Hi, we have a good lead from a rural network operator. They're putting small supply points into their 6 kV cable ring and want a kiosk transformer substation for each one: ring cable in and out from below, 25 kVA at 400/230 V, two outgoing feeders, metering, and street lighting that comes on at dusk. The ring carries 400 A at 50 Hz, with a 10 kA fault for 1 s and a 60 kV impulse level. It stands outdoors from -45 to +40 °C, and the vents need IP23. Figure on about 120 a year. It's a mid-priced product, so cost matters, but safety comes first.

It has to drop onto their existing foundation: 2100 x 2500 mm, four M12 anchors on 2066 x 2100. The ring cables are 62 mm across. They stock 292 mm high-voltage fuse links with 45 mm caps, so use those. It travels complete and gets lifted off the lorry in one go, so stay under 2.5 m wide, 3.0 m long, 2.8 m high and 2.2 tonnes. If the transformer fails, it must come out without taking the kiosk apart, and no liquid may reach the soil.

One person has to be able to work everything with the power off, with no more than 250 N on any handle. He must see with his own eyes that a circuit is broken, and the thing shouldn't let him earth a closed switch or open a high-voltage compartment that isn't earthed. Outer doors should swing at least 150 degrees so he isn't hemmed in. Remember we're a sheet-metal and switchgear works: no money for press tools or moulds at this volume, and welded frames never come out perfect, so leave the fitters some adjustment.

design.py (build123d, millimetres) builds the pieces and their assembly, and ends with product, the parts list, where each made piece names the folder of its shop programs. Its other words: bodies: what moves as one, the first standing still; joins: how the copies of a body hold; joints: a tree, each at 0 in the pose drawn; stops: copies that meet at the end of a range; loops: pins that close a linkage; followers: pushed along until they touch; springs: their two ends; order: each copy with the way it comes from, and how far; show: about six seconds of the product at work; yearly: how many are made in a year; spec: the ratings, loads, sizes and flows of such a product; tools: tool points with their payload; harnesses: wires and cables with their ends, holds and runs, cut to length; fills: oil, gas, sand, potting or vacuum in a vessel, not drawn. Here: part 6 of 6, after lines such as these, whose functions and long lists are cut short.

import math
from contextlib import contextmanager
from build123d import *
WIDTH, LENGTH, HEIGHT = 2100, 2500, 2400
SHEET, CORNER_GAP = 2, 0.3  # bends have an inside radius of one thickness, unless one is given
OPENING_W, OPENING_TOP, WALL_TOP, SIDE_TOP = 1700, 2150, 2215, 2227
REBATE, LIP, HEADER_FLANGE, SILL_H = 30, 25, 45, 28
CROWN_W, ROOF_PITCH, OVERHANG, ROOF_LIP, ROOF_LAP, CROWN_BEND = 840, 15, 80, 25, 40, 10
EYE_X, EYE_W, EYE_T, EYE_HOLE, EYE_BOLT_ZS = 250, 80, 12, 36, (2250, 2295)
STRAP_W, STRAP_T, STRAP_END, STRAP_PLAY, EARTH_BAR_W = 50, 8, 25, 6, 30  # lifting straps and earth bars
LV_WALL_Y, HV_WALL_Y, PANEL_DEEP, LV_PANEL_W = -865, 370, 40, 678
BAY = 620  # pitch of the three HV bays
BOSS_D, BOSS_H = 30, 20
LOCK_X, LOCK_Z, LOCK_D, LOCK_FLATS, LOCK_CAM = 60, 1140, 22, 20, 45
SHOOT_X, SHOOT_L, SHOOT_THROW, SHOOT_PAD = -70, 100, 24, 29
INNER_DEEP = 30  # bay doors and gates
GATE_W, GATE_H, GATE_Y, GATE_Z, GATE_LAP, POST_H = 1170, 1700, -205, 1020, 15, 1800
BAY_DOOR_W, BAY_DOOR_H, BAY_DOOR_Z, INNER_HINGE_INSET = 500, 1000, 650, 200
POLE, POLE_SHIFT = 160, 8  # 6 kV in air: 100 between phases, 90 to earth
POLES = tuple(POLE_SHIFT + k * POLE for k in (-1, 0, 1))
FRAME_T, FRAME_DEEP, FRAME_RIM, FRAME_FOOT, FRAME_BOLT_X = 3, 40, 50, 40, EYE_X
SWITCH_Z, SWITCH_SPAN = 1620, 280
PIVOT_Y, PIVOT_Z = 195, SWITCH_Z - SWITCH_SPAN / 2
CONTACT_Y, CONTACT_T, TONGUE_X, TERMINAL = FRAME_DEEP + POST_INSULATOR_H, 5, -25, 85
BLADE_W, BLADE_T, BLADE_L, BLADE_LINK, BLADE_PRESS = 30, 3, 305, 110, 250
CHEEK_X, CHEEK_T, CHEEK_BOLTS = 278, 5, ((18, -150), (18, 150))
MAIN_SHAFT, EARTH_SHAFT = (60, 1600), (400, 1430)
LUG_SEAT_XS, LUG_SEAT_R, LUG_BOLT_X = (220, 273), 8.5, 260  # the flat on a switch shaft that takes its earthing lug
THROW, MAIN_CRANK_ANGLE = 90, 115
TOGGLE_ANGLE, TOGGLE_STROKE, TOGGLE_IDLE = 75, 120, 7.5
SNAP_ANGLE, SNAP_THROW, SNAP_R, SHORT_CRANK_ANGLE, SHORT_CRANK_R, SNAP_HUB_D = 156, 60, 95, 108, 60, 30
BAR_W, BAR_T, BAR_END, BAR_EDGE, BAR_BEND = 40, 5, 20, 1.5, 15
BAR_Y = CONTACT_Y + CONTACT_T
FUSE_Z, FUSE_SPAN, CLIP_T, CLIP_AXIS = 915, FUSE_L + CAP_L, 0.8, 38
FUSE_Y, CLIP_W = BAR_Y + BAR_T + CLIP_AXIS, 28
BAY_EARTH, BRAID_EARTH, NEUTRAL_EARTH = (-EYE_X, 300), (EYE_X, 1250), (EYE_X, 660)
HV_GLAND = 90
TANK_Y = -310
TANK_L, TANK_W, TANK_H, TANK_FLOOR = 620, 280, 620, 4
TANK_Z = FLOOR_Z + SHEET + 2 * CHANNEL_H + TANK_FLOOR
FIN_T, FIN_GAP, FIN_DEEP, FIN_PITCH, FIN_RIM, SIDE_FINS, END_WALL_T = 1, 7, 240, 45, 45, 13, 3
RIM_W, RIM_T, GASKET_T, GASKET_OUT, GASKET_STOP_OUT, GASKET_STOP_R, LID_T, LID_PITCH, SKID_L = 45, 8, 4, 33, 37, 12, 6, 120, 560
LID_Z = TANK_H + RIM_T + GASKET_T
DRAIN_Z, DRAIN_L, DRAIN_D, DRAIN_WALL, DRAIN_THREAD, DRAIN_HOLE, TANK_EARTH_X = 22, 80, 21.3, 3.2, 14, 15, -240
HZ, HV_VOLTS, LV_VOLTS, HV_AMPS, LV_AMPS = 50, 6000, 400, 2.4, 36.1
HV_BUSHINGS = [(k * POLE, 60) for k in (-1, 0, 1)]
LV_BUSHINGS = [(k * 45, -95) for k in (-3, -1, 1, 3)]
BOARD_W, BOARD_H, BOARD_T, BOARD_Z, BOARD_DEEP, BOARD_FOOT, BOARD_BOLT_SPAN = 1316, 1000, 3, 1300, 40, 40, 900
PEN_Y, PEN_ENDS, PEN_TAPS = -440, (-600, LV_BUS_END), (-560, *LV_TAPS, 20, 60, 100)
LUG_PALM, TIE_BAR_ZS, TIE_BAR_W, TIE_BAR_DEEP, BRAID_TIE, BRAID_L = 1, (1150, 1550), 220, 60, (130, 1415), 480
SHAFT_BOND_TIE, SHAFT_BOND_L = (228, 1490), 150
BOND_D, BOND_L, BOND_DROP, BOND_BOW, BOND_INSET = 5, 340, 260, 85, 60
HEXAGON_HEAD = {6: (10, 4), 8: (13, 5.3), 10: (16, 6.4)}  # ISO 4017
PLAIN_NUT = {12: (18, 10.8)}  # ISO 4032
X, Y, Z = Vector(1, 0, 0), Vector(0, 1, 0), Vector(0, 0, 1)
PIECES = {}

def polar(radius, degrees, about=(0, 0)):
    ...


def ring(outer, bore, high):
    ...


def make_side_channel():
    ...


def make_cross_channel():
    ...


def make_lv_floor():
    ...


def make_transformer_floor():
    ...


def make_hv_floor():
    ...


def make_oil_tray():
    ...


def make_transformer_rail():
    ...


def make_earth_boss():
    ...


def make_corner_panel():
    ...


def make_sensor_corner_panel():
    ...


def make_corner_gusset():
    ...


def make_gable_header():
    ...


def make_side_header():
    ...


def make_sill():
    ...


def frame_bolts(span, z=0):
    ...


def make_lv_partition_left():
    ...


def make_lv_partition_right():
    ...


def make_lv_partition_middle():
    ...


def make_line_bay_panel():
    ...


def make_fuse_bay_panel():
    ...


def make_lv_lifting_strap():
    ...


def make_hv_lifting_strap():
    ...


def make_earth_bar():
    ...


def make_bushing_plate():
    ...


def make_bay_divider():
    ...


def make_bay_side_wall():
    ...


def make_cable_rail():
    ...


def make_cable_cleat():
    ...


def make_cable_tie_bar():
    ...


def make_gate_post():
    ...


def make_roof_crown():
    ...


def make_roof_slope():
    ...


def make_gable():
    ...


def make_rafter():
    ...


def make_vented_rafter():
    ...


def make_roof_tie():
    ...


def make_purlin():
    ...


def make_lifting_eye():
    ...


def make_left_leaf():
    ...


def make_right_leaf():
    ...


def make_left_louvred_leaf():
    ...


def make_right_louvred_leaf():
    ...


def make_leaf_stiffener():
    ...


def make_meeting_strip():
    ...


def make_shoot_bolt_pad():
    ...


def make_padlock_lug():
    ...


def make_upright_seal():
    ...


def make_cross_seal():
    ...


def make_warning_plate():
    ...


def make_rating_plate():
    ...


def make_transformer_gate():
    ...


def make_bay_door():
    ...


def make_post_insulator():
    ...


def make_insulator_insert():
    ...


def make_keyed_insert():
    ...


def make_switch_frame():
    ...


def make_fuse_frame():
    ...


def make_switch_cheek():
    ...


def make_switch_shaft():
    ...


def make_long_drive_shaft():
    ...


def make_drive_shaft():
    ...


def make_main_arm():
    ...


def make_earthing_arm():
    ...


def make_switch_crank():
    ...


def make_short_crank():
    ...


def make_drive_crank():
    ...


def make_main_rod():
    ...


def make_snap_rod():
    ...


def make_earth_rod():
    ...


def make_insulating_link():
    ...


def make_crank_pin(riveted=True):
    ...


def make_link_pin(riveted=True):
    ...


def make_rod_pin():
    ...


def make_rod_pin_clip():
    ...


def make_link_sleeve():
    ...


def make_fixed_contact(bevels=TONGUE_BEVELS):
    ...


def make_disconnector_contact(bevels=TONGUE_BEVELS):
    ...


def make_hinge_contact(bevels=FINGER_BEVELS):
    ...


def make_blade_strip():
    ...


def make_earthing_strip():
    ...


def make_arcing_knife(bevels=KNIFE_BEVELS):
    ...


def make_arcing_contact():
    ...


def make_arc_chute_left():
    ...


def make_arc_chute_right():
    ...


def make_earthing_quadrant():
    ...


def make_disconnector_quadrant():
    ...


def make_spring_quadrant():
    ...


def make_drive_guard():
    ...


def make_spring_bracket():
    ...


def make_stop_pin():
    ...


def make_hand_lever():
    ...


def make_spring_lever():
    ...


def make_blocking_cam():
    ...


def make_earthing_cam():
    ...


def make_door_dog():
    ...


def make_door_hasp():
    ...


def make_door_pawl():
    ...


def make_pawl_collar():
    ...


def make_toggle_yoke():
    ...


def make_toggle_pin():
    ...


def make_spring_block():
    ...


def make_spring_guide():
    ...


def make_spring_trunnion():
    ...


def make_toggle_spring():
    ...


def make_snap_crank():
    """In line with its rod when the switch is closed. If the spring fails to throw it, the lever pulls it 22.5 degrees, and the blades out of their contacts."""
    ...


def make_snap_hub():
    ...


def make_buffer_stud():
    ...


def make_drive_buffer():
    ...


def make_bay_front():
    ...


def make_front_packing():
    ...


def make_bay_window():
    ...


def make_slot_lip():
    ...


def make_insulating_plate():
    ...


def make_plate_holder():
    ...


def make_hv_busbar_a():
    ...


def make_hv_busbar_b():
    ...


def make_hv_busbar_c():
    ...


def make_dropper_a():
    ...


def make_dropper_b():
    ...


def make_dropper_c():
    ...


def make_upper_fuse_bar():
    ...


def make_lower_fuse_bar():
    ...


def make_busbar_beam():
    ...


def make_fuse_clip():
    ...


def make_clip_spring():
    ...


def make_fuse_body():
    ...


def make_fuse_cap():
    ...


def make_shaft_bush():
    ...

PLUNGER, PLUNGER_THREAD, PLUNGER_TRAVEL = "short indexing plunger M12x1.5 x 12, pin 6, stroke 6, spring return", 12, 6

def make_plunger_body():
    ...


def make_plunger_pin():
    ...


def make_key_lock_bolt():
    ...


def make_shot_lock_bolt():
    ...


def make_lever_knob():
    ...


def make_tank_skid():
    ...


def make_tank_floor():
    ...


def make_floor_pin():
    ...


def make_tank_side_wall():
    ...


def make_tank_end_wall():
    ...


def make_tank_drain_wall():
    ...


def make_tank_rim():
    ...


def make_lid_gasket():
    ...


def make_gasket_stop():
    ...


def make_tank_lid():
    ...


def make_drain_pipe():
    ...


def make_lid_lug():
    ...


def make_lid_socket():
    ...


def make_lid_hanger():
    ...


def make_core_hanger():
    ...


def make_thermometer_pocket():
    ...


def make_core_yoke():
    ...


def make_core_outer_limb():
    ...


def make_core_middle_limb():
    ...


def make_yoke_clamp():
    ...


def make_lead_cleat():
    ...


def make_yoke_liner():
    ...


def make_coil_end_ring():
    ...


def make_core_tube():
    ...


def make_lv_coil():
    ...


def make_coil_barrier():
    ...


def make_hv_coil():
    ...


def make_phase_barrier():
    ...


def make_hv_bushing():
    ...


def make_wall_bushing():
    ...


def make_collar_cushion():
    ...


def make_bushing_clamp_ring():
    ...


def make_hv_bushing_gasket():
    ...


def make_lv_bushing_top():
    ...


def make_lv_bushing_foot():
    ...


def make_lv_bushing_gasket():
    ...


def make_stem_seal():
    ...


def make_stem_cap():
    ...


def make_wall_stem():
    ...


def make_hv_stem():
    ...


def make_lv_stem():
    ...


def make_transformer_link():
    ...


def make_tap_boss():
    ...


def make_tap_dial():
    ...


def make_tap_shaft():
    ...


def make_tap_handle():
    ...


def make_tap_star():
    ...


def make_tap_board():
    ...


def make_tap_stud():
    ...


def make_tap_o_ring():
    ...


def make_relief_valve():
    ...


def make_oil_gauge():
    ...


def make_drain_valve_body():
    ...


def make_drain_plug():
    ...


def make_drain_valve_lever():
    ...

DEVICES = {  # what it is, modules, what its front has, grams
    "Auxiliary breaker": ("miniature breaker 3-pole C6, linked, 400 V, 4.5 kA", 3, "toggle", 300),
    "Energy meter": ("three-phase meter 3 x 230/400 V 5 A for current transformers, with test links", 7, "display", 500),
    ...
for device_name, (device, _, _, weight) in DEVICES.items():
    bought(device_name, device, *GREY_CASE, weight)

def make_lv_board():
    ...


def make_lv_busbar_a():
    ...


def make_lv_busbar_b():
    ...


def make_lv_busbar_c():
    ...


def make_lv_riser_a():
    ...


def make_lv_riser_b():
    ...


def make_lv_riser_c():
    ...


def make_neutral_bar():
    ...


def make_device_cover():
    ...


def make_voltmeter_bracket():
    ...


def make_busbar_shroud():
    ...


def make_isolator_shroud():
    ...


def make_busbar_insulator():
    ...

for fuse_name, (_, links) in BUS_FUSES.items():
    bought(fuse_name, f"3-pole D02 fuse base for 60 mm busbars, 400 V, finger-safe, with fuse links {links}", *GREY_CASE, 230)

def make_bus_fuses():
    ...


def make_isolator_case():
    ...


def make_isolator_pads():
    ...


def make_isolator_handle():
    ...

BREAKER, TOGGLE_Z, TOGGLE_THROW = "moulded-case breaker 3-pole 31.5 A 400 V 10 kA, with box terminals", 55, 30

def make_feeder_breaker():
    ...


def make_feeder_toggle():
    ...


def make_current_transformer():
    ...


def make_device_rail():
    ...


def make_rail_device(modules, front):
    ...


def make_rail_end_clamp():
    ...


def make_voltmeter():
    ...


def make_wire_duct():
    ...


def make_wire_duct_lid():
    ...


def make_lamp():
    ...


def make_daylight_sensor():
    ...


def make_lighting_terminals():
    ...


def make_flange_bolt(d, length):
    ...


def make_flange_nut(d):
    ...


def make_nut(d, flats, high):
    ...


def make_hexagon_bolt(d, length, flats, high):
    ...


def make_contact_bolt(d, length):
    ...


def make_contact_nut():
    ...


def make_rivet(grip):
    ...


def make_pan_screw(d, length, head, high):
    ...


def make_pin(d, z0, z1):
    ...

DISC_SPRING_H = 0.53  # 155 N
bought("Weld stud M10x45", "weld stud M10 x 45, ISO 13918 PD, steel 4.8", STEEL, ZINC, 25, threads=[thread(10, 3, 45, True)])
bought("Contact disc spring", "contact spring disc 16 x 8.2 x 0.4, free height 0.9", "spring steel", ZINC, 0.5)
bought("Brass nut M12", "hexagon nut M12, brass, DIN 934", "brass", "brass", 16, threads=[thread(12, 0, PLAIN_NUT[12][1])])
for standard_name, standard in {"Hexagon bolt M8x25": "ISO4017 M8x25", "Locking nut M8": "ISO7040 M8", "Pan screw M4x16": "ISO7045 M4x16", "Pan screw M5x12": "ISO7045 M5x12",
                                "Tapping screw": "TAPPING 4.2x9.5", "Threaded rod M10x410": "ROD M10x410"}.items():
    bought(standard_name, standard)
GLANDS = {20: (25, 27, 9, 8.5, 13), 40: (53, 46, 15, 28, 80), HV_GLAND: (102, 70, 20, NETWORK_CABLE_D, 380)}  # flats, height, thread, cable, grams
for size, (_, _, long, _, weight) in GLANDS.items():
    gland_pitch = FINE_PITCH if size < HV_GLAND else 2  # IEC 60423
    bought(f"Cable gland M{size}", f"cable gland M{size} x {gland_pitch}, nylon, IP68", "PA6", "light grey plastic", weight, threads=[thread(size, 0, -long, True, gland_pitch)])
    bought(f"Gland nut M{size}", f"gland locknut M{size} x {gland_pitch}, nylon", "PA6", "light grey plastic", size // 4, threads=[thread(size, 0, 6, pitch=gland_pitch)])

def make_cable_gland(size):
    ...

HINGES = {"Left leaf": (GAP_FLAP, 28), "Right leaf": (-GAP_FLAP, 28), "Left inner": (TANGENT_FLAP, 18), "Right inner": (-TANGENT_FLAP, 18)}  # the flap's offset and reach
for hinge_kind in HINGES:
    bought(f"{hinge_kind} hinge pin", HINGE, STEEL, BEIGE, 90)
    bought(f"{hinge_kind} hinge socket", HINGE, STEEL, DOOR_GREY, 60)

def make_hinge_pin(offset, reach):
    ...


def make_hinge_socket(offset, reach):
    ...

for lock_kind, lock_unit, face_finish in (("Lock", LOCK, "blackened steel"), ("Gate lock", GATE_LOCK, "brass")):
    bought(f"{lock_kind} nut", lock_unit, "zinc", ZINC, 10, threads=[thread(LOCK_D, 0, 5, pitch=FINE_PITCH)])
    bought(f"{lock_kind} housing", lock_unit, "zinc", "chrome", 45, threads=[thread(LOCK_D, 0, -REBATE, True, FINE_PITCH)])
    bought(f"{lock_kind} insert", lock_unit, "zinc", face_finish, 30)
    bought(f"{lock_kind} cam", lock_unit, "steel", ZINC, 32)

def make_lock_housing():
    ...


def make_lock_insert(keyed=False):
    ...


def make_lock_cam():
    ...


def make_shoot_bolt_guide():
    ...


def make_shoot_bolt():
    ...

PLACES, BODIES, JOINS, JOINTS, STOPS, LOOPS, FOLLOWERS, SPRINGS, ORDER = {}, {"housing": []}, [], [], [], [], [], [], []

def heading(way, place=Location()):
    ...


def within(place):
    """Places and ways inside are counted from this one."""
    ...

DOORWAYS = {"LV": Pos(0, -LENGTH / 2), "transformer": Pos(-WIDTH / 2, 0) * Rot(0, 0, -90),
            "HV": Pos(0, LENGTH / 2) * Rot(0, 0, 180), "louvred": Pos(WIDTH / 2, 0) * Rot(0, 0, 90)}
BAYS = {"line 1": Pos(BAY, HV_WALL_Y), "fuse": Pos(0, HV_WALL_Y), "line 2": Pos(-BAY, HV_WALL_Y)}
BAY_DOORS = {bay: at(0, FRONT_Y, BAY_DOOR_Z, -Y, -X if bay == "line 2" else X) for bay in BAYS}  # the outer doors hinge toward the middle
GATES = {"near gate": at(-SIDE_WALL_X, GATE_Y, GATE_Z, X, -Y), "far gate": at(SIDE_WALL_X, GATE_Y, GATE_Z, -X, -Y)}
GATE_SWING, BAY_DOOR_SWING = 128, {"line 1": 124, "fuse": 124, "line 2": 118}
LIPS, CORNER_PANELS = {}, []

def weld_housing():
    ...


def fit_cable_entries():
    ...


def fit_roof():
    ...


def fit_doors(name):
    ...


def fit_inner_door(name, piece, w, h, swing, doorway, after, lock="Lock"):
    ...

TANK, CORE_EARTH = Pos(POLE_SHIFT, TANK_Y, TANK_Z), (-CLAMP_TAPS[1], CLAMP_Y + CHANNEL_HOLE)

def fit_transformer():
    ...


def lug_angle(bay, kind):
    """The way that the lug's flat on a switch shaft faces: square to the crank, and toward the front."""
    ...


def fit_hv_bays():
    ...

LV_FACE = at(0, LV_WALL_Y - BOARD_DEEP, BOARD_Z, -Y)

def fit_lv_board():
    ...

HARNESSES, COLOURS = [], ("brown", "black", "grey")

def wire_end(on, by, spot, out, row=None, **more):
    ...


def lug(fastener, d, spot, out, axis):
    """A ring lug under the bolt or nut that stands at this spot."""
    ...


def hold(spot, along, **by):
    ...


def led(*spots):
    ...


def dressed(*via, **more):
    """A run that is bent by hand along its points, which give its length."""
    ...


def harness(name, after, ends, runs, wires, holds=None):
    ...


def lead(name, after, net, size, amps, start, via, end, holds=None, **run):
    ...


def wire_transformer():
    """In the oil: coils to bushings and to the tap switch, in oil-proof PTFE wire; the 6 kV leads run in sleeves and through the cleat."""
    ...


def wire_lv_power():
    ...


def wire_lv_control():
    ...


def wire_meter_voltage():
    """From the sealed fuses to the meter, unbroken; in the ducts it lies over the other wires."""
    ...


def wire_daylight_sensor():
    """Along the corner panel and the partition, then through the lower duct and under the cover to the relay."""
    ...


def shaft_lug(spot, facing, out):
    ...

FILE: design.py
def wire_earths():
    with within(TANK):
        x, y, z = TANK_EARTH_X, TANK_W / 2 + FIN_T + BOSS_H, DRAIN_Z
        start, clear = lug("Flange bolt M10x16", 10, (x, y, z), -X, Y), led((x - 80, y + 5, z))
    x, y, z = BAY_EARTH[0], HV_WALL_Y - SHEET - STRAP_T - BOSS_H, BAY_EARTH[1]
    lead("Tank earth", "Transformer link-1", "PE", "25 mm2 green-yellow", 0, start, clear + led((x - 60, y - 90, z - 80), (x, y - 5, z - 80)),
         lug("Flange bolt M10x16", 10, (x, y, z), -Z, -Y))
    boss = lug("Flange bolt M10x16", 10, (NEUTRAL_EARTH[0], LV_WALL_Y + SHEET - BOSS_H, NEUTRAL_EARTH[1]), -X, -Y)
    with within(LV_FACE):
        x, z = PEN_ENDS[1], BOSS_H + BAR_T
        lead("Neutral earth", "Device cover-1", "PE", "25 mm2 green-yellow", 0, lug("Contact bolt M10x25", 10, (x, PEN_Y, z), -Y, Z),
             led((x, PEN_Y - 90, z + 5), (x, NEUTRAL_EARTH[1] - BOARD_Z, BOSS_H - BOARD_DEEP + 3)), boss)
    for k, (bay, frame) in enumerate(BAYS.items(), 1):
        with within(frame):  # 70 mm2 bear 10 kA for 1 s
            (x, z), y, beside, facing = BRAID_EARTH, BOSS_H - SHEET, CHEEK_X + CHEEK_T + 8, lug_angle(bay, "earth")
            ends = {"shaft": shaft_lug(EARTH_SHAFT, facing, Vector(0, *polar(1, facing - 90))), "bar": lug("Flange bolt M10x16", 10, (x, y, z), Z, Y)}
            harness(f"Earthing braid {bay}", f"@{bay} switch", ends,
                    [{"via": ["shaft", BRAID_L, *led((LUG_BOLT_X + 10, EARTH_SHAFT[0] + 30, EARTH_SHAFT[1] - 140), (beside, EARTH_SHAFT[0] - 110, EARTH_SHAFT[1] - 120)), "tie"]},
                     dressed("tie", *led((beside, 50, BRAID_TIE[1]), (beside - 5, y + 12, z + 110)), "bar")],
                    [["PE", "shaft.1", "bar.1", "70 mm2 green-yellow flex", 0]], {"tie": hold((beside, *BRAID_TIE), -Y, tie=f"Switch cheek-{2 * k}")})
            (x, z), y, foot = SHAFT_BOND_TIE, FRAME_DEEP + 4, min(height for _, height in frame_bolts(SWITCH_SPAN, SWITCH_Z))
            ends = {"shaft": shaft_lug(MAIN_SHAFT, lug_angle(bay, "main"), -X), "bar": lug("Flange bolt M10x20", 10, (FRAME_BOLT_X, FRAME_T, foot), -X, Y)}
            harness(f"Shaft bond {bay}", ends["bar"]["on"], ends,  # what leaks along the links goes to the earth bar, and not to the lever
                    [{"via": ["shaft", SHAFT_BOND_L, *led((x - 10, MAIN_SHAFT[0] + 15, MAIN_SHAFT[1] - 40)), "tie"]},
                     dressed("tie", *led((x, y, foot + 45), (x - 35, y + 6, foot), (x - 35, FRAME_T + 4, foot)), "bar")],
                    [["PE", "shaft.1", "bar.1", "16 mm2 green-yellow flex", 0]], {"tie": hold((x, y, z), -Z, tie=f"Switch frame-{k}")})


def bond(door, wall, start, end, down, inward):
    """A flexible jumper with welded flags. It runs down beside the hinges, and its slack lies in the door's pan."""
    skin, start, end = BODIES[door][0], Vector(start), Vector(end) + down * BOND_DROP
    harness(f"Bond of {door}", f"@{door}", {"wall": wire_end(wall, "weld", start, down), "door": wire_end(skin, "weld", end, -down)},
            [{"via": ["wall", BOND_L, *led((start + end) / 2 + inward * BOND_BOW), "door"]}], [["PE", "wall.1", "door.1", "6 mm2 green-yellow flex", 0]])


def wire_door_bonds():
    off = SHEET + BOND_D / 2
    for name, frame in DOORWAYS.items():
        for side, hand in ((-1, "left"), (1, "right")):
            x, z = side * (OPENING_W / 2 - BOND_INSET), OPENING_TOP - LIP + BOND_D
            with within(frame):
                bond(f"{name} {hand} leaf", LIPS[name][1], (x, REBATE + off, z), (x, off, z), -Z, X * -side)
    for k, (bay, frame) in enumerate(BAYS.items(), 1):
        with within(frame * BAY_DOORS[bay]):
            up = heading(Y)[2]
            x, y = BOND_INSET - BAY_DOOR_W / 2, up * (BAY_DOOR_H / 2 - GATE_LAP + BOND_D)
            bond(f"{bay} door", f"Bay front-{k}", (x, y, off), (x, y, off - INNER_DEEP), Y * -up, X)
    for k, (name, frame) in enumerate(GATES.items(), 1):
        with within(frame):
            flange = GATE_Y - HV_WALL_Y + PANEL_DEEP - BOND_D
            bond(name, f"Line bay panel-{k}", (flange, 0, SHEET + off), (BOND_INSET - GATE_W / 2, 0, off - INNER_DEEP), Y * -heading(Y)[2], X)


# ======================================================================== the whole, in order
weld_housing()
fit_cable_entries()
fit_hv_bays()
fit_transformer()
fit_lv_board()
for (gate_name, gate_frame), gate_doorway in zip(GATES.items(), ("transformer", "louvred")):
    with within(gate_frame):
        fit_inner_door(gate_name, "Transformer gate", GATE_W, GATE_H, GATE_SWING, gate_doorway, {}, "Gate lock")
fit_roof()
for doorway_name, doorway_frame in DOORWAYS.items():
    with within(doorway_frame):
        fit_doors(doorway_name)
wire_transformer()
wire_lv_power()
wire_lv_control()
wire_meter_voltage()
wire_daylight_sensor()
wire_earths()
wire_door_bonds()


def copies(piece, shape):
    return [place * shape for place in PLACES[piece]]


if __name__ == "__main__":
    assembly = Compound(children=[
        *copies("Side channel", make_side_channel()),  # Side channel
        *copies("Cross channel", make_cross_channel()),  # Cross channel
        *copies("LV floor", make_lv_floor()),  # LV floor
        *copies("Transformer floor", make_transformer_floor()),  # Transformer floor
        *copies("HV floor", make_hv_floor()),  # HV floor
        *copies("Oil tray", make_oil_tray()),  # Oil tray
        *copies("Transformer rail", make_transformer_rail()),  # Transformer rail
        *copies("Earth boss", make_earth_boss()),  # Earth boss
        *copies("Corner panel", make_corner_panel()),  # Corner panel
        *copies("Sensor corner panel", make_sensor_corner_panel()),  # Sensor corner panel
        *copies("Corner gusset", make_corner_gusset()),  # Corner gusset
        *copies("Gable header", make_gable_header()),  # Gable header
        *copies("Side header", make_side_header()),  # Side header
        *copies("Sill", make_sill()),  # Sill
        *copies("LV partition left", make_lv_partition_left()),  # LV partition left
        *copies("LV partition right", make_lv_partition_right()),  # LV partition right
        *copies("LV partition middle", make_lv_partition_middle()),  # LV partition middle
        *copies("Line bay panel", make_line_bay_panel()),  # Line bay panel
        *copies("Fuse bay panel", make_fuse_bay_panel()),  # Fuse bay panel
        *copies("LV lifting strap", make_lv_lifting_strap()),  # LV lifting strap
        *copies("HV lifting strap", make_hv_lifting_strap()),  # HV lifting strap
        *copies("Earth bar", make_earth_bar()),  # Earth bar
        *copies("Bushing plate", make_bushing_plate()),  # Bushing plate
        *copies("Bay divider", make_bay_divider()),  # Bay divider
        *copies("Bay side wall", make_bay_side_wall()),  # Bay side wall
        *copies("Cable rail", make_cable_rail()),  # Cable rail
        *copies("Cable cleat", make_cable_cleat()),  # Cable cleat
        *copies("Cable tie bar", make_cable_tie_bar()),  # Cable tie bar
        *copies("Gate post", make_gate_post()),  # Gate post
        *copies("Roof crown", make_roof_crown()),  # Roof crown
        *copies("Roof slope", make_roof_slope()),  # Roof slope
        *copies("Gable", make_gable()),  # Gable
        *copies("Rafter", make_rafter()),  # Rafter
        *copies("Vented rafter", make_vented_rafter()),  # Vented rafter
        *copies("Roof tie", make_roof_tie()),  # Roof tie
        *copies("Purlin", make_purlin()),  # Purlin
        *copies("Lifting eye", make_lifting_eye()),  # Lifting eye
        *copies("Left leaf", make_left_leaf()),  # Left leaf
        *copies("Right leaf", make_right_leaf()),  # Right leaf
        *copies("Left louvred leaf", make_left_louvred_leaf()),  # Left louvred leaf
        *copies("Right louvred leaf", make_right_louvred_leaf()),  # Right louvred leaf
        *copies("Leaf stiffener", make_leaf_stiffener()),  # Leaf stiffener
        *copies("Meeting strip", make_meeting_strip()),  # Meeting strip
        *copies("Shoot bolt pad", make_shoot_bolt_pad()),  # Shoot bolt pad
        *copies("Padlock lug", make_padlock_lug()),  # Padlock lug
        *copies("Upright seal", make_upright_seal()),  # Upright seal
        *copies("Cross seal", make_cross_seal()),  # Cross seal
        *copies("Warning plate", make_warning_plate()),  # Warning plate
        *copies("Rating plate", make_rating_plate()),  # Rating plate
        *copies("Transformer gate", make_transformer_gate()),  # Transformer gate
        *copies("Bay door", make_bay_door()),  # Bay door
        *copies("Post insulator", make_post_insulator()),  # Post insulator
        *copies("Insulator insert", make_insulator_insert()),  # Insulator insert
        *copies("Keyed insert", make_keyed_insert()),  # Keyed insert
        *copies("Switch frame", make_switch_frame()),  # Switch frame
        *copies("Fuse frame", make_fuse_frame()),  # Fuse frame
        *copies("Switch cheek", make_switch_cheek()),  # Switch cheek
        *copies("Switch shaft", make_switch_shaft()),  # Switch shaft
        *copies("Drive shaft", make_drive_shaft()),  # Drive shaft
        *copies("Long drive shaft", make_long_drive_shaft()),  # Long drive shaft
        *copies("Main arm", make_main_arm()),  # Main arm
        *copies("Earthing arm", make_earthing_arm()),  # Earthing arm
        *copies("Switch crank", make_switch_crank()),  # Switch crank
        *copies("Drive crank", make_drive_crank()),  # Drive crank
        *copies("Short crank", make_short_crank()),  # Short crank
        *copies("Main rod", make_main_rod()),  # Main rod
        *copies("Snap rod", make_snap_rod()),  # Snap rod
        *copies("Earth rod", make_earth_rod()),  # Earth rod
        *copies("Insulating link", make_insulating_link()),  # Insulating link
        *copies("Rod pin", make_rod_pin()),  # Rod pin
        *copies("Rod pin clip", make_rod_pin_clip()),  # Rod pin clip
        *copies("Crank pin", make_crank_pin()),  # Crank pin
        *copies("Link pin", make_link_pin()),  # Link pin
        *copies("Link sleeve", make_link_sleeve()),  # Link sleeve
        *copies("Fixed contact", make_fixed_contact()),  # Fixed contact
        *copies("Disconnector contact", make_disconnector_contact()),  # Disconnector contact
        *copies("Hinge contact", make_hinge_contact()),  # Hinge contact
        *copies("Blade strip", make_blade_strip()),  # Blade strip
        *copies("Earthing strip", make_earthing_strip()),  # Earthing strip
        *copies("Arcing knife", make_arcing_knife()),  # Arcing knife
        *copies("Arcing contact", make_arcing_contact()),  # Arcing contact
        *copies("Arc chute left", make_arc_chute_left()),  # Arc chute left
        *copies("Arc chute right", make_arc_chute_right()),  # Arc chute right
        *copies("Earthing quadrant", make_earthing_quadrant()),  # Earthing quadrant
        *copies("Disconnector quadrant", make_disconnector_quadrant()),  # Disconnector quadrant
        *copies("Spring quadrant", make_spring_quadrant()),  # Spring quadrant
        *copies("Spring bracket", make_spring_bracket()),  # Spring bracket
        *copies("Drive guard", make_drive_guard()),  # Drive guard
        *copies("Stop pin", make_stop_pin()),  # Stop pin
        *copies("Main lever", make_hand_lever()),  # Main lever
        *copies("Earthing lever", make_hand_lever()),  # Earthing lever
        *copies("Spring lever", make_spring_lever()),  # Spring lever
        *copies("Blocking cam", make_blocking_cam()),  # Blocking cam
        *copies("Earthing cam", make_earthing_cam()),  # Earthing cam
        *copies("Door dog", make_door_dog()),  # Door dog
        *copies("Door hasp", make_door_hasp()),  # Door hasp
        *copies("Door pawl", make_door_pawl()),  # Door pawl
        *copies("Pawl collar", make_pawl_collar()),  # Pawl collar
        *copies("Toggle yoke", make_toggle_yoke()),  # Toggle yoke
        *copies("Toggle pin", make_toggle_pin()),  # Toggle pin
        *copies("Spring block", make_spring_block()),  # Spring block
        *copies("Spring guide", make_spring_guide()),  # Spring guide
        *copies("Spring trunnion", make_spring_trunnion()),  # Spring trunnion
        *copies("Toggle spring", make_toggle_spring()),  # Toggle spring
        *copies("Snap crank", make_snap_crank()),  # Snap crank
        *copies("Snap hub", make_snap_hub()),  # Snap hub
        *copies("Buffer stud", make_buffer_stud()),  # Buffer stud
        *copies("Drive buffer", make_drive_buffer()),  # Drive buffer
        *copies("Bay front", make_bay_front()),  # Bay front
        *copies("Front packing", make_front_packing()),  # Front packing
        *copies("Bay window", make_bay_window()),  # Bay window
        *copies("Slot lip", make_slot_lip()),  # Slot lip
        *copies("Insulating plate", make_insulating_plate()),  # Insulating plate
        *copies("Plate holder", make_plate_holder()),  # Plate holder
        *copies("HV busbar A", make_hv_busbar_a()),  # HV busbar A
        *copies("HV busbar B", make_hv_busbar_b()),  # HV busbar B
        *copies("HV busbar C", make_hv_busbar_c()),  # HV busbar C
        *copies("Dropper A", make_dropper_a()),  # Dropper A
        *copies("Dropper B", make_dropper_b()),  # Dropper B
        *copies("Dropper C", make_dropper_c()),  # Dropper C
        *copies("Upper fuse bar", make_upper_fuse_bar()),  # Upper fuse bar
        *copies("Lower fuse bar", make_lower_fuse_bar()),  # Lower fuse bar
        *copies("Busbar beam", make_busbar_beam()),  # Busbar beam
        *copies("Fuse clip", make_fuse_clip()),  # Fuse clip
        *copies("Clip spring", make_clip_spring()),  # Clip spring
        *copies("Fuse body", make_fuse_body()),  # Fuse body
        *copies("Fuse cap", make_fuse_cap()),  # Fuse cap
        *copies("Shaft bush", make_shaft_bush()),  # Shaft bush
        *copies("Plunger body", make_plunger_body()),  # Plunger body
        *copies("Plunger pin", make_plunger_pin()),  # Plunger pin
        *copies("Key lock body", make_plunger_body()),  # Key lock body
        *copies("Key lock bolt", make_key_lock_bolt()),  # Key lock bolt
        *copies("Shot lock bolt", make_shot_lock_bolt()),  # Shot lock bolt
        *copies("Lever knob", make_lever_knob()),  # Lever knob
        *copies("Tank skid", make_tank_skid()),  # Tank skid
        *copies("Tank floor", make_tank_floor()),  # Tank floor
        *copies("Floor pin", make_floor_pin()),  # Floor pin
        *copies("Tank side wall", make_tank_side_wall()),  # Tank side wall
        *copies("Tank end wall", make_tank_end_wall()),  # Tank end wall
        *copies("Tank drain wall", make_tank_drain_wall()),  # Tank drain wall
        *copies("Tank rim", make_tank_rim()),  # Tank rim
        *copies("Lid gasket", make_lid_gasket()),  # Lid gasket
        *copies("Gasket stop", make_gasket_stop()),  # Gasket stop
        *copies("Tank lid", make_tank_lid()),  # Tank lid
        *copies("Drain pipe", make_drain_pipe()),  # Drain pipe
        *copies("Lid lug", make_lid_lug()),  # Lid lug
        *copies("Lid socket", make_lid_socket()),  # Lid socket
        *copies("Lid hanger", make_lid_hanger()),  # Lid hanger
        *copies("Core hanger", make_core_hanger()),  # Core hanger
        *copies("Thermometer pocket", make_thermometer_pocket()),  # Thermometer pocket
        *copies("Core yoke", make_core_yoke()),  # Core yoke
        *copies("Core outer limb", make_core_outer_limb()),  # Core outer limb
        *copies("Core middle limb", make_core_middle_limb()),  # Core middle limb
        *copies("Yoke clamp", make_yoke_clamp()),  # Yoke clamp
        *copies("Lead cleat", make_lead_cleat()),  # Lead cleat
        *copies("Yoke liner", make_yoke_liner()),  # Yoke liner
        *copies("Coil end ring", make_coil_end_ring()),  # Coil end ring
        *copies("Core tube", make_core_tube()),  # Core tube
        *copies("LV coil", make_lv_coil()),  # LV coil
        *copies("Coil barrier", make_coil_barrier()),  # Coil barrier
        *copies("HV coil", make_hv_coil()),  # HV coil
        *copies("Phase barrier", make_phase_barrier()),  # Phase barrier
        *copies("HV bushing", make_hv_bushing()),  # HV bushing
        *copies("Wall bushing", make_wall_bushing()),  # Wall bushing
        *copies("Collar cushion", make_collar_cushion()),  # Collar cushion
        *copies("Bushing clamp ring", make_bushing_clamp_ring()),  # Bushing clamp ring
        *copies("HV bushing gasket", make_hv_bushing_gasket()),  # HV bushing gasket
        *copies("LV bushing top", make_lv_bushing_top()),  # LV bushing top
        *copies("LV bushing foot", make_lv_bushing_foot()),  # LV bushing foot
        *copies("LV bushing gasket", make_lv_bushing_gasket()),  # LV bushing gasket
        *copies("Stem seal", make_stem_seal()),  # Stem seal
        *copies("Stem cap", make_stem_cap()),  # Stem cap
        *copies("Wall stem", make_wall_stem()),  # Wall stem
        *copies("HV stem", make_hv_stem()),  # HV stem
        *copies("LV stem", make_lv_stem()),  # LV stem
        *copies("Transformer link", make_transformer_link()),  # Transformer link
        *copies("Tap boss", make_tap_boss()),  # Tap boss
        *copies("Tap dial", make_tap_dial()),  # Tap dial
        *copies("Tap shaft", make_tap_shaft()),  # Tap shaft
        *copies("Tap handle", make_tap_handle()),  # Tap handle
        *copies("Tap star", make_tap_star()),  # Tap star
        *copies("Tap board", make_tap_board()),  # Tap board
        *copies("Tap stud", make_tap_stud()),  # Tap stud
        *copies("Tap O-ring", make_tap_o_ring()),  # Tap O-ring
        *copies("Relief valve", make_relief_valve()),  # Relief valve
        *copies("Oil gauge", make_oil_gauge()),  # Oil gauge
        *copies("Drain valve body", make_drain_valve_body()),  # Drain valve body
        *copies("Drain plug", make_drain_plug()),  # Drain plug
        *copies("Drain valve lever", make_drain_valve_lever()),  # Drain valve lever
        *copies("Auxiliary breaker", make_rail_device(*DEVICES["Auxiliary breaker"][1:3])),  # Auxiliary breaker
        *copies("Energy meter", make_rail_device(*DEVICES["Energy meter"][1:3])),  # Energy meter
        *copies("Arrester block", make_rail_device(*DEVICES["Arrester block"][1:3])),  # Arrester block
        *copies("Lighting breaker", make_rail_device(*DEVICES["Lighting breaker"][1:3])),  # Lighting breaker
        *copies("Lighting contactor", make_rail_device(*DEVICES["Lighting contactor"][1:3])),  # Lighting contactor
        *copies("Photo relay", make_rail_device(*DEVICES["Photo relay"][1:3])),
        *copies("Lighting selector", make_rail_device(*DEVICES["Lighting selector"][1:3])),  # Lighting selector
        *copies("Safety transformer", make_rail_device(*DEVICES["Safety transformer"][1:3])),  # Safety transformer
        *copies("Service socket", make_rail_device(*DEVICES["Service socket"][1:3])),  # Service socket
        *copies("LV board", make_lv_board()),  # LV board
        *copies("LV busbar A", make_lv_busbar_a()),  # LV busbar A
        *copies("LV busbar B", make_lv_busbar_b()),  # LV busbar B
        *copies("LV busbar C", make_lv_busbar_c()),  # LV busbar C
        *copies("LV riser A", make_lv_riser_a()),  # LV riser A
        *copies("LV riser B", make_lv_riser_b()),  # LV riser B
        *copies("LV riser C", make_lv_riser_c()),  # LV riser C
        *copies("Neutral bar", make_neutral_bar()),  # Neutral bar
        *copies("Device cover", make_device_cover()),  # Device cover
        *copies("Voltmeter bracket", make_voltmeter_bracket()),  # Voltmeter bracket
        *copies("Busbar shroud", make_busbar_shroud()),  # Busbar shroud
        *copies("Isolator shroud", make_isolator_shroud()),  # Isolator shroud
        *copies("Busbar insulator", make_busbar_insulator()),  # Busbar insulator
        *copies("Auxiliary fuses", make_bus_fuses()),  # Auxiliary fuses
        *copies("Meter fuses", make_bus_fuses()),  # Meter fuses
        *copies("Isolator case", make_isolator_case()),  # Isolator case
        *copies("Isolator pads", make_isolator_pads()),  # Isolator pads
        *copies("Isolator handle", make_isolator_handle()),  # Isolator handle
        *copies("Feeder breaker", make_feeder_breaker()),  # Feeder breaker
        *copies("Feeder toggle", make_feeder_toggle()),  # Feeder toggle
        *copies("Current transformer", make_current_transformer()),  # Current transformer

        *copies("Device rail", make_device_rail()),  # Device rail
        *copies("Rail end clamp", make_rail_end_clamp()),  # Rail end clamp
        *copies("Voltmeter", make_voltmeter()),  # Voltmeter
        *copies("Wire duct", make_wire_duct()),  # Wire duct
        *copies("Wire duct lid", make_wire_duct_lid()),  # Wire duct lid
        *copies("Lamp", make_lamp()),  # Lamp
        *copies("Daylight sensor", make_daylight_sensor()),  # Daylight sensor
        *copies("Lighting terminals", make_lighting_terminals()),  # Lighting terminals
        *copies("Contact nut M12", make_contact_nut()),  # Contact nut M12
        *copies("Blade rivet", make_rivet(CONTACT_T + 2 * BLADE_T)),  # Blade rivet
        *copies("Knife rivet", make_rivet(CONTACT_T + 3 * BLADE_T)),  # Knife rivet
        *copies("Weld stud M10x45", make_pin(10, 0, 45)),  # Weld stud M10x45
        *copies("Contact disc spring", ring(16, 8.2, DISC_SPRING_H)),  # Contact disc spring
        *copies("Brass nut M12", make_nut(12, *PLAIN_NUT[12])),  # Brass nut M12
        *copies("Hexagon bolt M8x25", make_hexagon_bolt(8, 25, *HEXAGON_HEAD[8])),  # Hexagon bolt M8x25
        *copies("Locking nut M8", make_nut(8, 13, 9.2)),  # Locking nut M8
        *copies("Pan screw M4x16", make_pan_screw(4, 16, 8, 3.1)),  # Pan screw M4x16
        *copies("Pan screw M5x12", make_pan_screw(5, 12, 9.5, 3.7)),  # Pan screw M5x12
        *copies("Tapping screw", make_pan_screw(4.2, 9.5, 8, 3.1)),  # Tapping screw
        *copies("Threaded rod M10x410", make_pin(10, -410, 0)),  # Threaded rod M10x410
        *copies("Cable gland M20", make_cable_gland(20)),  # Cable gland M20
        *copies("Gland nut M20", make_nut(20, GLANDS[20][0] + 4, 6)),  # Gland nut M20
        *copies("Cable gland M40", make_cable_gland(40)),  # Cable gland M40
        *copies("Gland nut M40", make_nut(40, GLANDS[40][0] + 4, 6)),  # Gland nut M40
        *copies("Cable gland M90", make_cable_gland(HV_GLAND)),  # Cable gland M90
        *copies("Gland nut M90", make_nut(HV_GLAND, GLANDS[HV_GLAND][0] + 4, 6)),  # Gland nut M90
        *copies("Left leaf hinge pin", make_hinge_pin(*HINGES["Left leaf"])),  # Left leaf hinge pin
        *copies("Left leaf hinge socket", make_hinge_socket(*HINGES["Left leaf"])),  # Left leaf hinge socket
        *copies("Right leaf hinge pin", make_hinge_pin(*HINGES["Right leaf"])),  # Right leaf hinge pin
        *copies("Right leaf hinge socket", make_hinge_socket(*HINGES["Right leaf"])),  # Right leaf hinge socket
        *copies("Left inner hinge pin", make_hinge_pin(*HINGES["Left inner"])),  # Left inner hinge pin
        *copies("Left inner hinge socket", make_hinge_socket(*HINGES["Left inner"])),  # Left inner hinge socket
        *copies("Right inner hinge pin", make_hinge_pin(*HINGES["Right inner"])),  # Right inner hinge pin
        *copies("Right inner hinge socket", make_hinge_socket(*HINGES["Right inner"])),  # Right inner hinge socket
        *copies("Lock nut", make_nut(LOCK_D, 27, 5)),  # Lock nut
        *copies("Lock housing", make_lock_housing()),  # Lock housing
        *copies("Lock insert", make_lock_insert()),  # Lock insert
        *copies("Lock cam", make_lock_cam()),  # Lock cam
        *copies("Gate lock nut", make_nut(LOCK_D, 27, 5)),  # Gate lock nut
        *copies("Gate lock housing", make_lock_housing()),  # Gate lock housing
        *copies("Gate lock insert", make_lock_insert(keyed=True)),  # Gate lock insert
        *copies("Gate lock cam", make_lock_cam()),  # Gate lock cam
        *copies("Shoot bolt guide", make_shoot_bolt_guide()),  # Shoot bolt guide
        *copies("Shoot bolt", make_shoot_bolt()),  # Shoot bolt
        *copies("Flange bolt M10x16", make_flange_bolt(10, 16)),  # Flange bolt M10x16
        *copies("Flange bolt M10x40", make_flange_bolt(10, 40)),  # Flange bolt M10x40
        *copies("Flange bolt M10x20", make_flange_bolt(10, 20)),  # Flange bolt M10x20
        *copies("Flange bolt M8x12", make_flange_bolt(8, 12)),  # Flange bolt M8x12
        *copies("Contact bolt M10x16", make_contact_bolt(10, 16)),  # Contact bolt M10x16
        *copies("Contact bolt M8x16", make_contact_bolt(8, 16)),  # Contact bolt M8x16
        *copies("Flange nut M10", make_flange_nut(10)),  # Flange nut M10
        *copies("Contact bolt M10x25", make_contact_bolt(10, 25)),  # Contact bolt M10x25
        *copies("Flange bolt M12x30", make_flange_bolt(12, 30)),  # Flange bolt M12x30
        *copies("Flange bolt M8x16", make_flange_bolt(8, 16)),  # Flange bolt M8x16
        *copies("Flange nut M8", make_flange_nut(8)),  # Flange nut M8
        *copies("Flange bolt M10x110", make_flange_bolt(10, 110)),  # Flange bolt M10x110
        *copies("Flange bolt M10x25", make_flange_bolt(10, 25)),  # Flange bolt M10x25
        *copies("Flange bolt M8x20", make_flange_bolt(8, 20)),  # Flange bolt M8x20
        *copies("Flange nut M12", make_flange_nut(12)),  # Flange nut M12
        *copies("Contact bolt M6x10", make_contact_bolt(6, 10)),  # Contact bolt M6x10
    ])

SEEN = ("LV", "transformer", "HV")
product = {
    "name": "Kiosk transformer substation 25 kVA, 6/0.4 kV",
    "yearly": 120,

    "pieces": {name: PIECES[name] for name in PLACES},
    "bodies": BODIES,
    "joins": JOINS,
    "joints": JOINTS,
    "stops": STOPS,
    "loops": LOOPS,
    "followers": FOLLOWERS,
    "springs": SPRINGS,
    "fills": [{"in": "Tank floor-1", "of": "mineral oil", "litres": 102}],
    # 6 kV ring, 400 A: network cables (laid on site) - line switches - busbars - disconnector - 8 A fuses - wall bushings - transformer, 2.4 A; all in bars.
    # 400/230 V, 36.1 A: transformer - 16 mm2 - isolator - current transformers - busbars - 10 mm2 - two feeder breakers, 31.5 A.
    # Street lighting, 16 A: busbars - 20 A fuses - 4 mm2 - lighting breaker - contactor - terminals.
    # Own needs, behind the same fuses: the varistors, and one linked breaker for voltmeter, lamp, and the 36 V transformer with its socket.
    # Metering: busbars - sealed 2 A fuses - the meter's voltage inputs; the current transformers' S2 ends are joined, and earthed at the neutral bar.
    # Earth: neutral bar and tank (25 mm2), earthing shafts (70 mm2) and main shafts (16 mm2) go to steel bars welded to the base, the doors to the housing, and the base by two bosses to the site's earth.
    "harnesses": HARNESSES,
    "order": ORDER,
    "show": [
        {"move": {f"{doorway} lock": 90 for doorway in SEEN}, "seconds": 0.3},
        {"move": {f"{doorway} right leaf": 125 for doorway in SEEN}, "seconds": 0.9},
        {"move": {f"{doorway} {end} bolt": SHOOT_THROW for doorway in SEEN for end in ("top", "bottom")}, "seconds": 0.3},
        {"move": {f"{doorway} left leaf": 125 for doorway in SEEN}, "seconds": 0.9},
        {"move": {"feeder 1": TOGGLE_THROW, "feeder 2": TOGGLE_THROW}, "seconds": 0.3},
        {"move": {"LV isolator": THROW}, "seconds": 0.3},
        {"move": {name: PLUNGER_TRAVEL for name in ("disconnector key", "fuse main pin", "line 1 main pin")}, "seconds": 0.2},
        {"move": {"fuse main lever": THROW, "line 1 main lever": TOGGLE_STROKE / 2 + TOGGLE_IDLE, "line 1 toggle": -TOGGLE_IDLE, "fuse earth pin": PLUNGER_TRAVEL}, "seconds": 0.8},
        {"move": {"line 1 main lever": THROW, "line 1 toggle": TOGGLE_STROKE - THROW, "line 1 snap crank": SNAP_THROW}, "seconds": 0.1},
        {"move": {"fuse earth lever": THROW, "fuse main pin": 0, "line 1 main pin": 0}, "seconds": 0.8},
        {"move": {"fuse earth pin": 0, "gate key": PLUNGER_TRAVEL, "fuse door lock": 90, "near gate lock": 90}, "seconds": 0.3},
        {"move": {"fuse door": 100, "near gate": 100}, "seconds": 1.2}],
    "spec": {
        "volts": HV_VOLTS, "amps": HV_AMPS, "hz": HZ, "ka": 10, "bil_kv": 60, "watts_lost": 715, "cooling": "ONAN", "ip": "IP23",  # the ring carries 400 A, the LV side 36.1 A at 400 V
        "size": [WIDTH + 2 * OVERHANG, LENGTH + 2 * OVERHANG, HEIGHT + EYE_W],
        "grams": 1750000,
        "mates": [["Fuse body-1", "HV fuse 292", [POLES[0], HV_WALL_Y + FUSE_Y, FUSE_Z], [0, 0, 1]],
                  ["Fuse clip-1", "HV clips 292", [POLES[0], HV_WALL_Y + FUSE_Y, FUSE_Z], [0, 0, 1]],
                  ["Tank lid-1", "tank hole 24/250", [POLE_SHIFT + HV_BUSHINGS[1][0], TANK_Y + HV_BUSHINGS[1][1], TANK_Z + LID_Z + LID_T], [0, 0, 1]],
                  ["Tank lid-1", "tank hole 1/250", [POLE_SHIFT + LV_BUSHINGS[1][0], TANK_Y + LV_BUSHINGS[1][1], TANK_Z + LID_Z + LID_T], [0, 0, 1]],
                  ["HV bushing-2", "bushing 24/250"], ["LV bushing top-2", "bushing 1/250"],
                  ["Hinge contact-2", "bar end 40", [BAY + POLE_SHIFT, HV_WALL_Y + BAR_Y, PIVOT_Z - TERMINAL + BAR_END], [0, 1, 0]],
                  ["Device rail-1", "DIN rail"], ["Lighting breaker-1", "DIN foot"], ["Voltmeter bracket-1", "cutout 72"], ["Current transformer-1", "CT window 30"],
                  ["HV floor-1", "gland hole M90"], ["LV floor-1", "gland hole M40"], ["LV partition left-1", "gland hole M20"]],
        "flows": [{"of": "oil", "bar": 0.3, "in": [POLE_SHIFT - TANK_L / 2 - 10, TANK_Y, TANK_Z + DRAIN_Z], "out": [POLE_SHIFT - TANK_L / 2 - DRAIN_L - 30, TANK_Y, TANK_Z + DRAIN_Z],
                   "open": {"drain valve": 90}, "shut": {"drain valve": 0}, "bore": 12}],
        "swap": {"pull": [0, 1, 0], "grip": "Fuse body-1", "release": "fuse door", "live": False, "tools": False}},
}
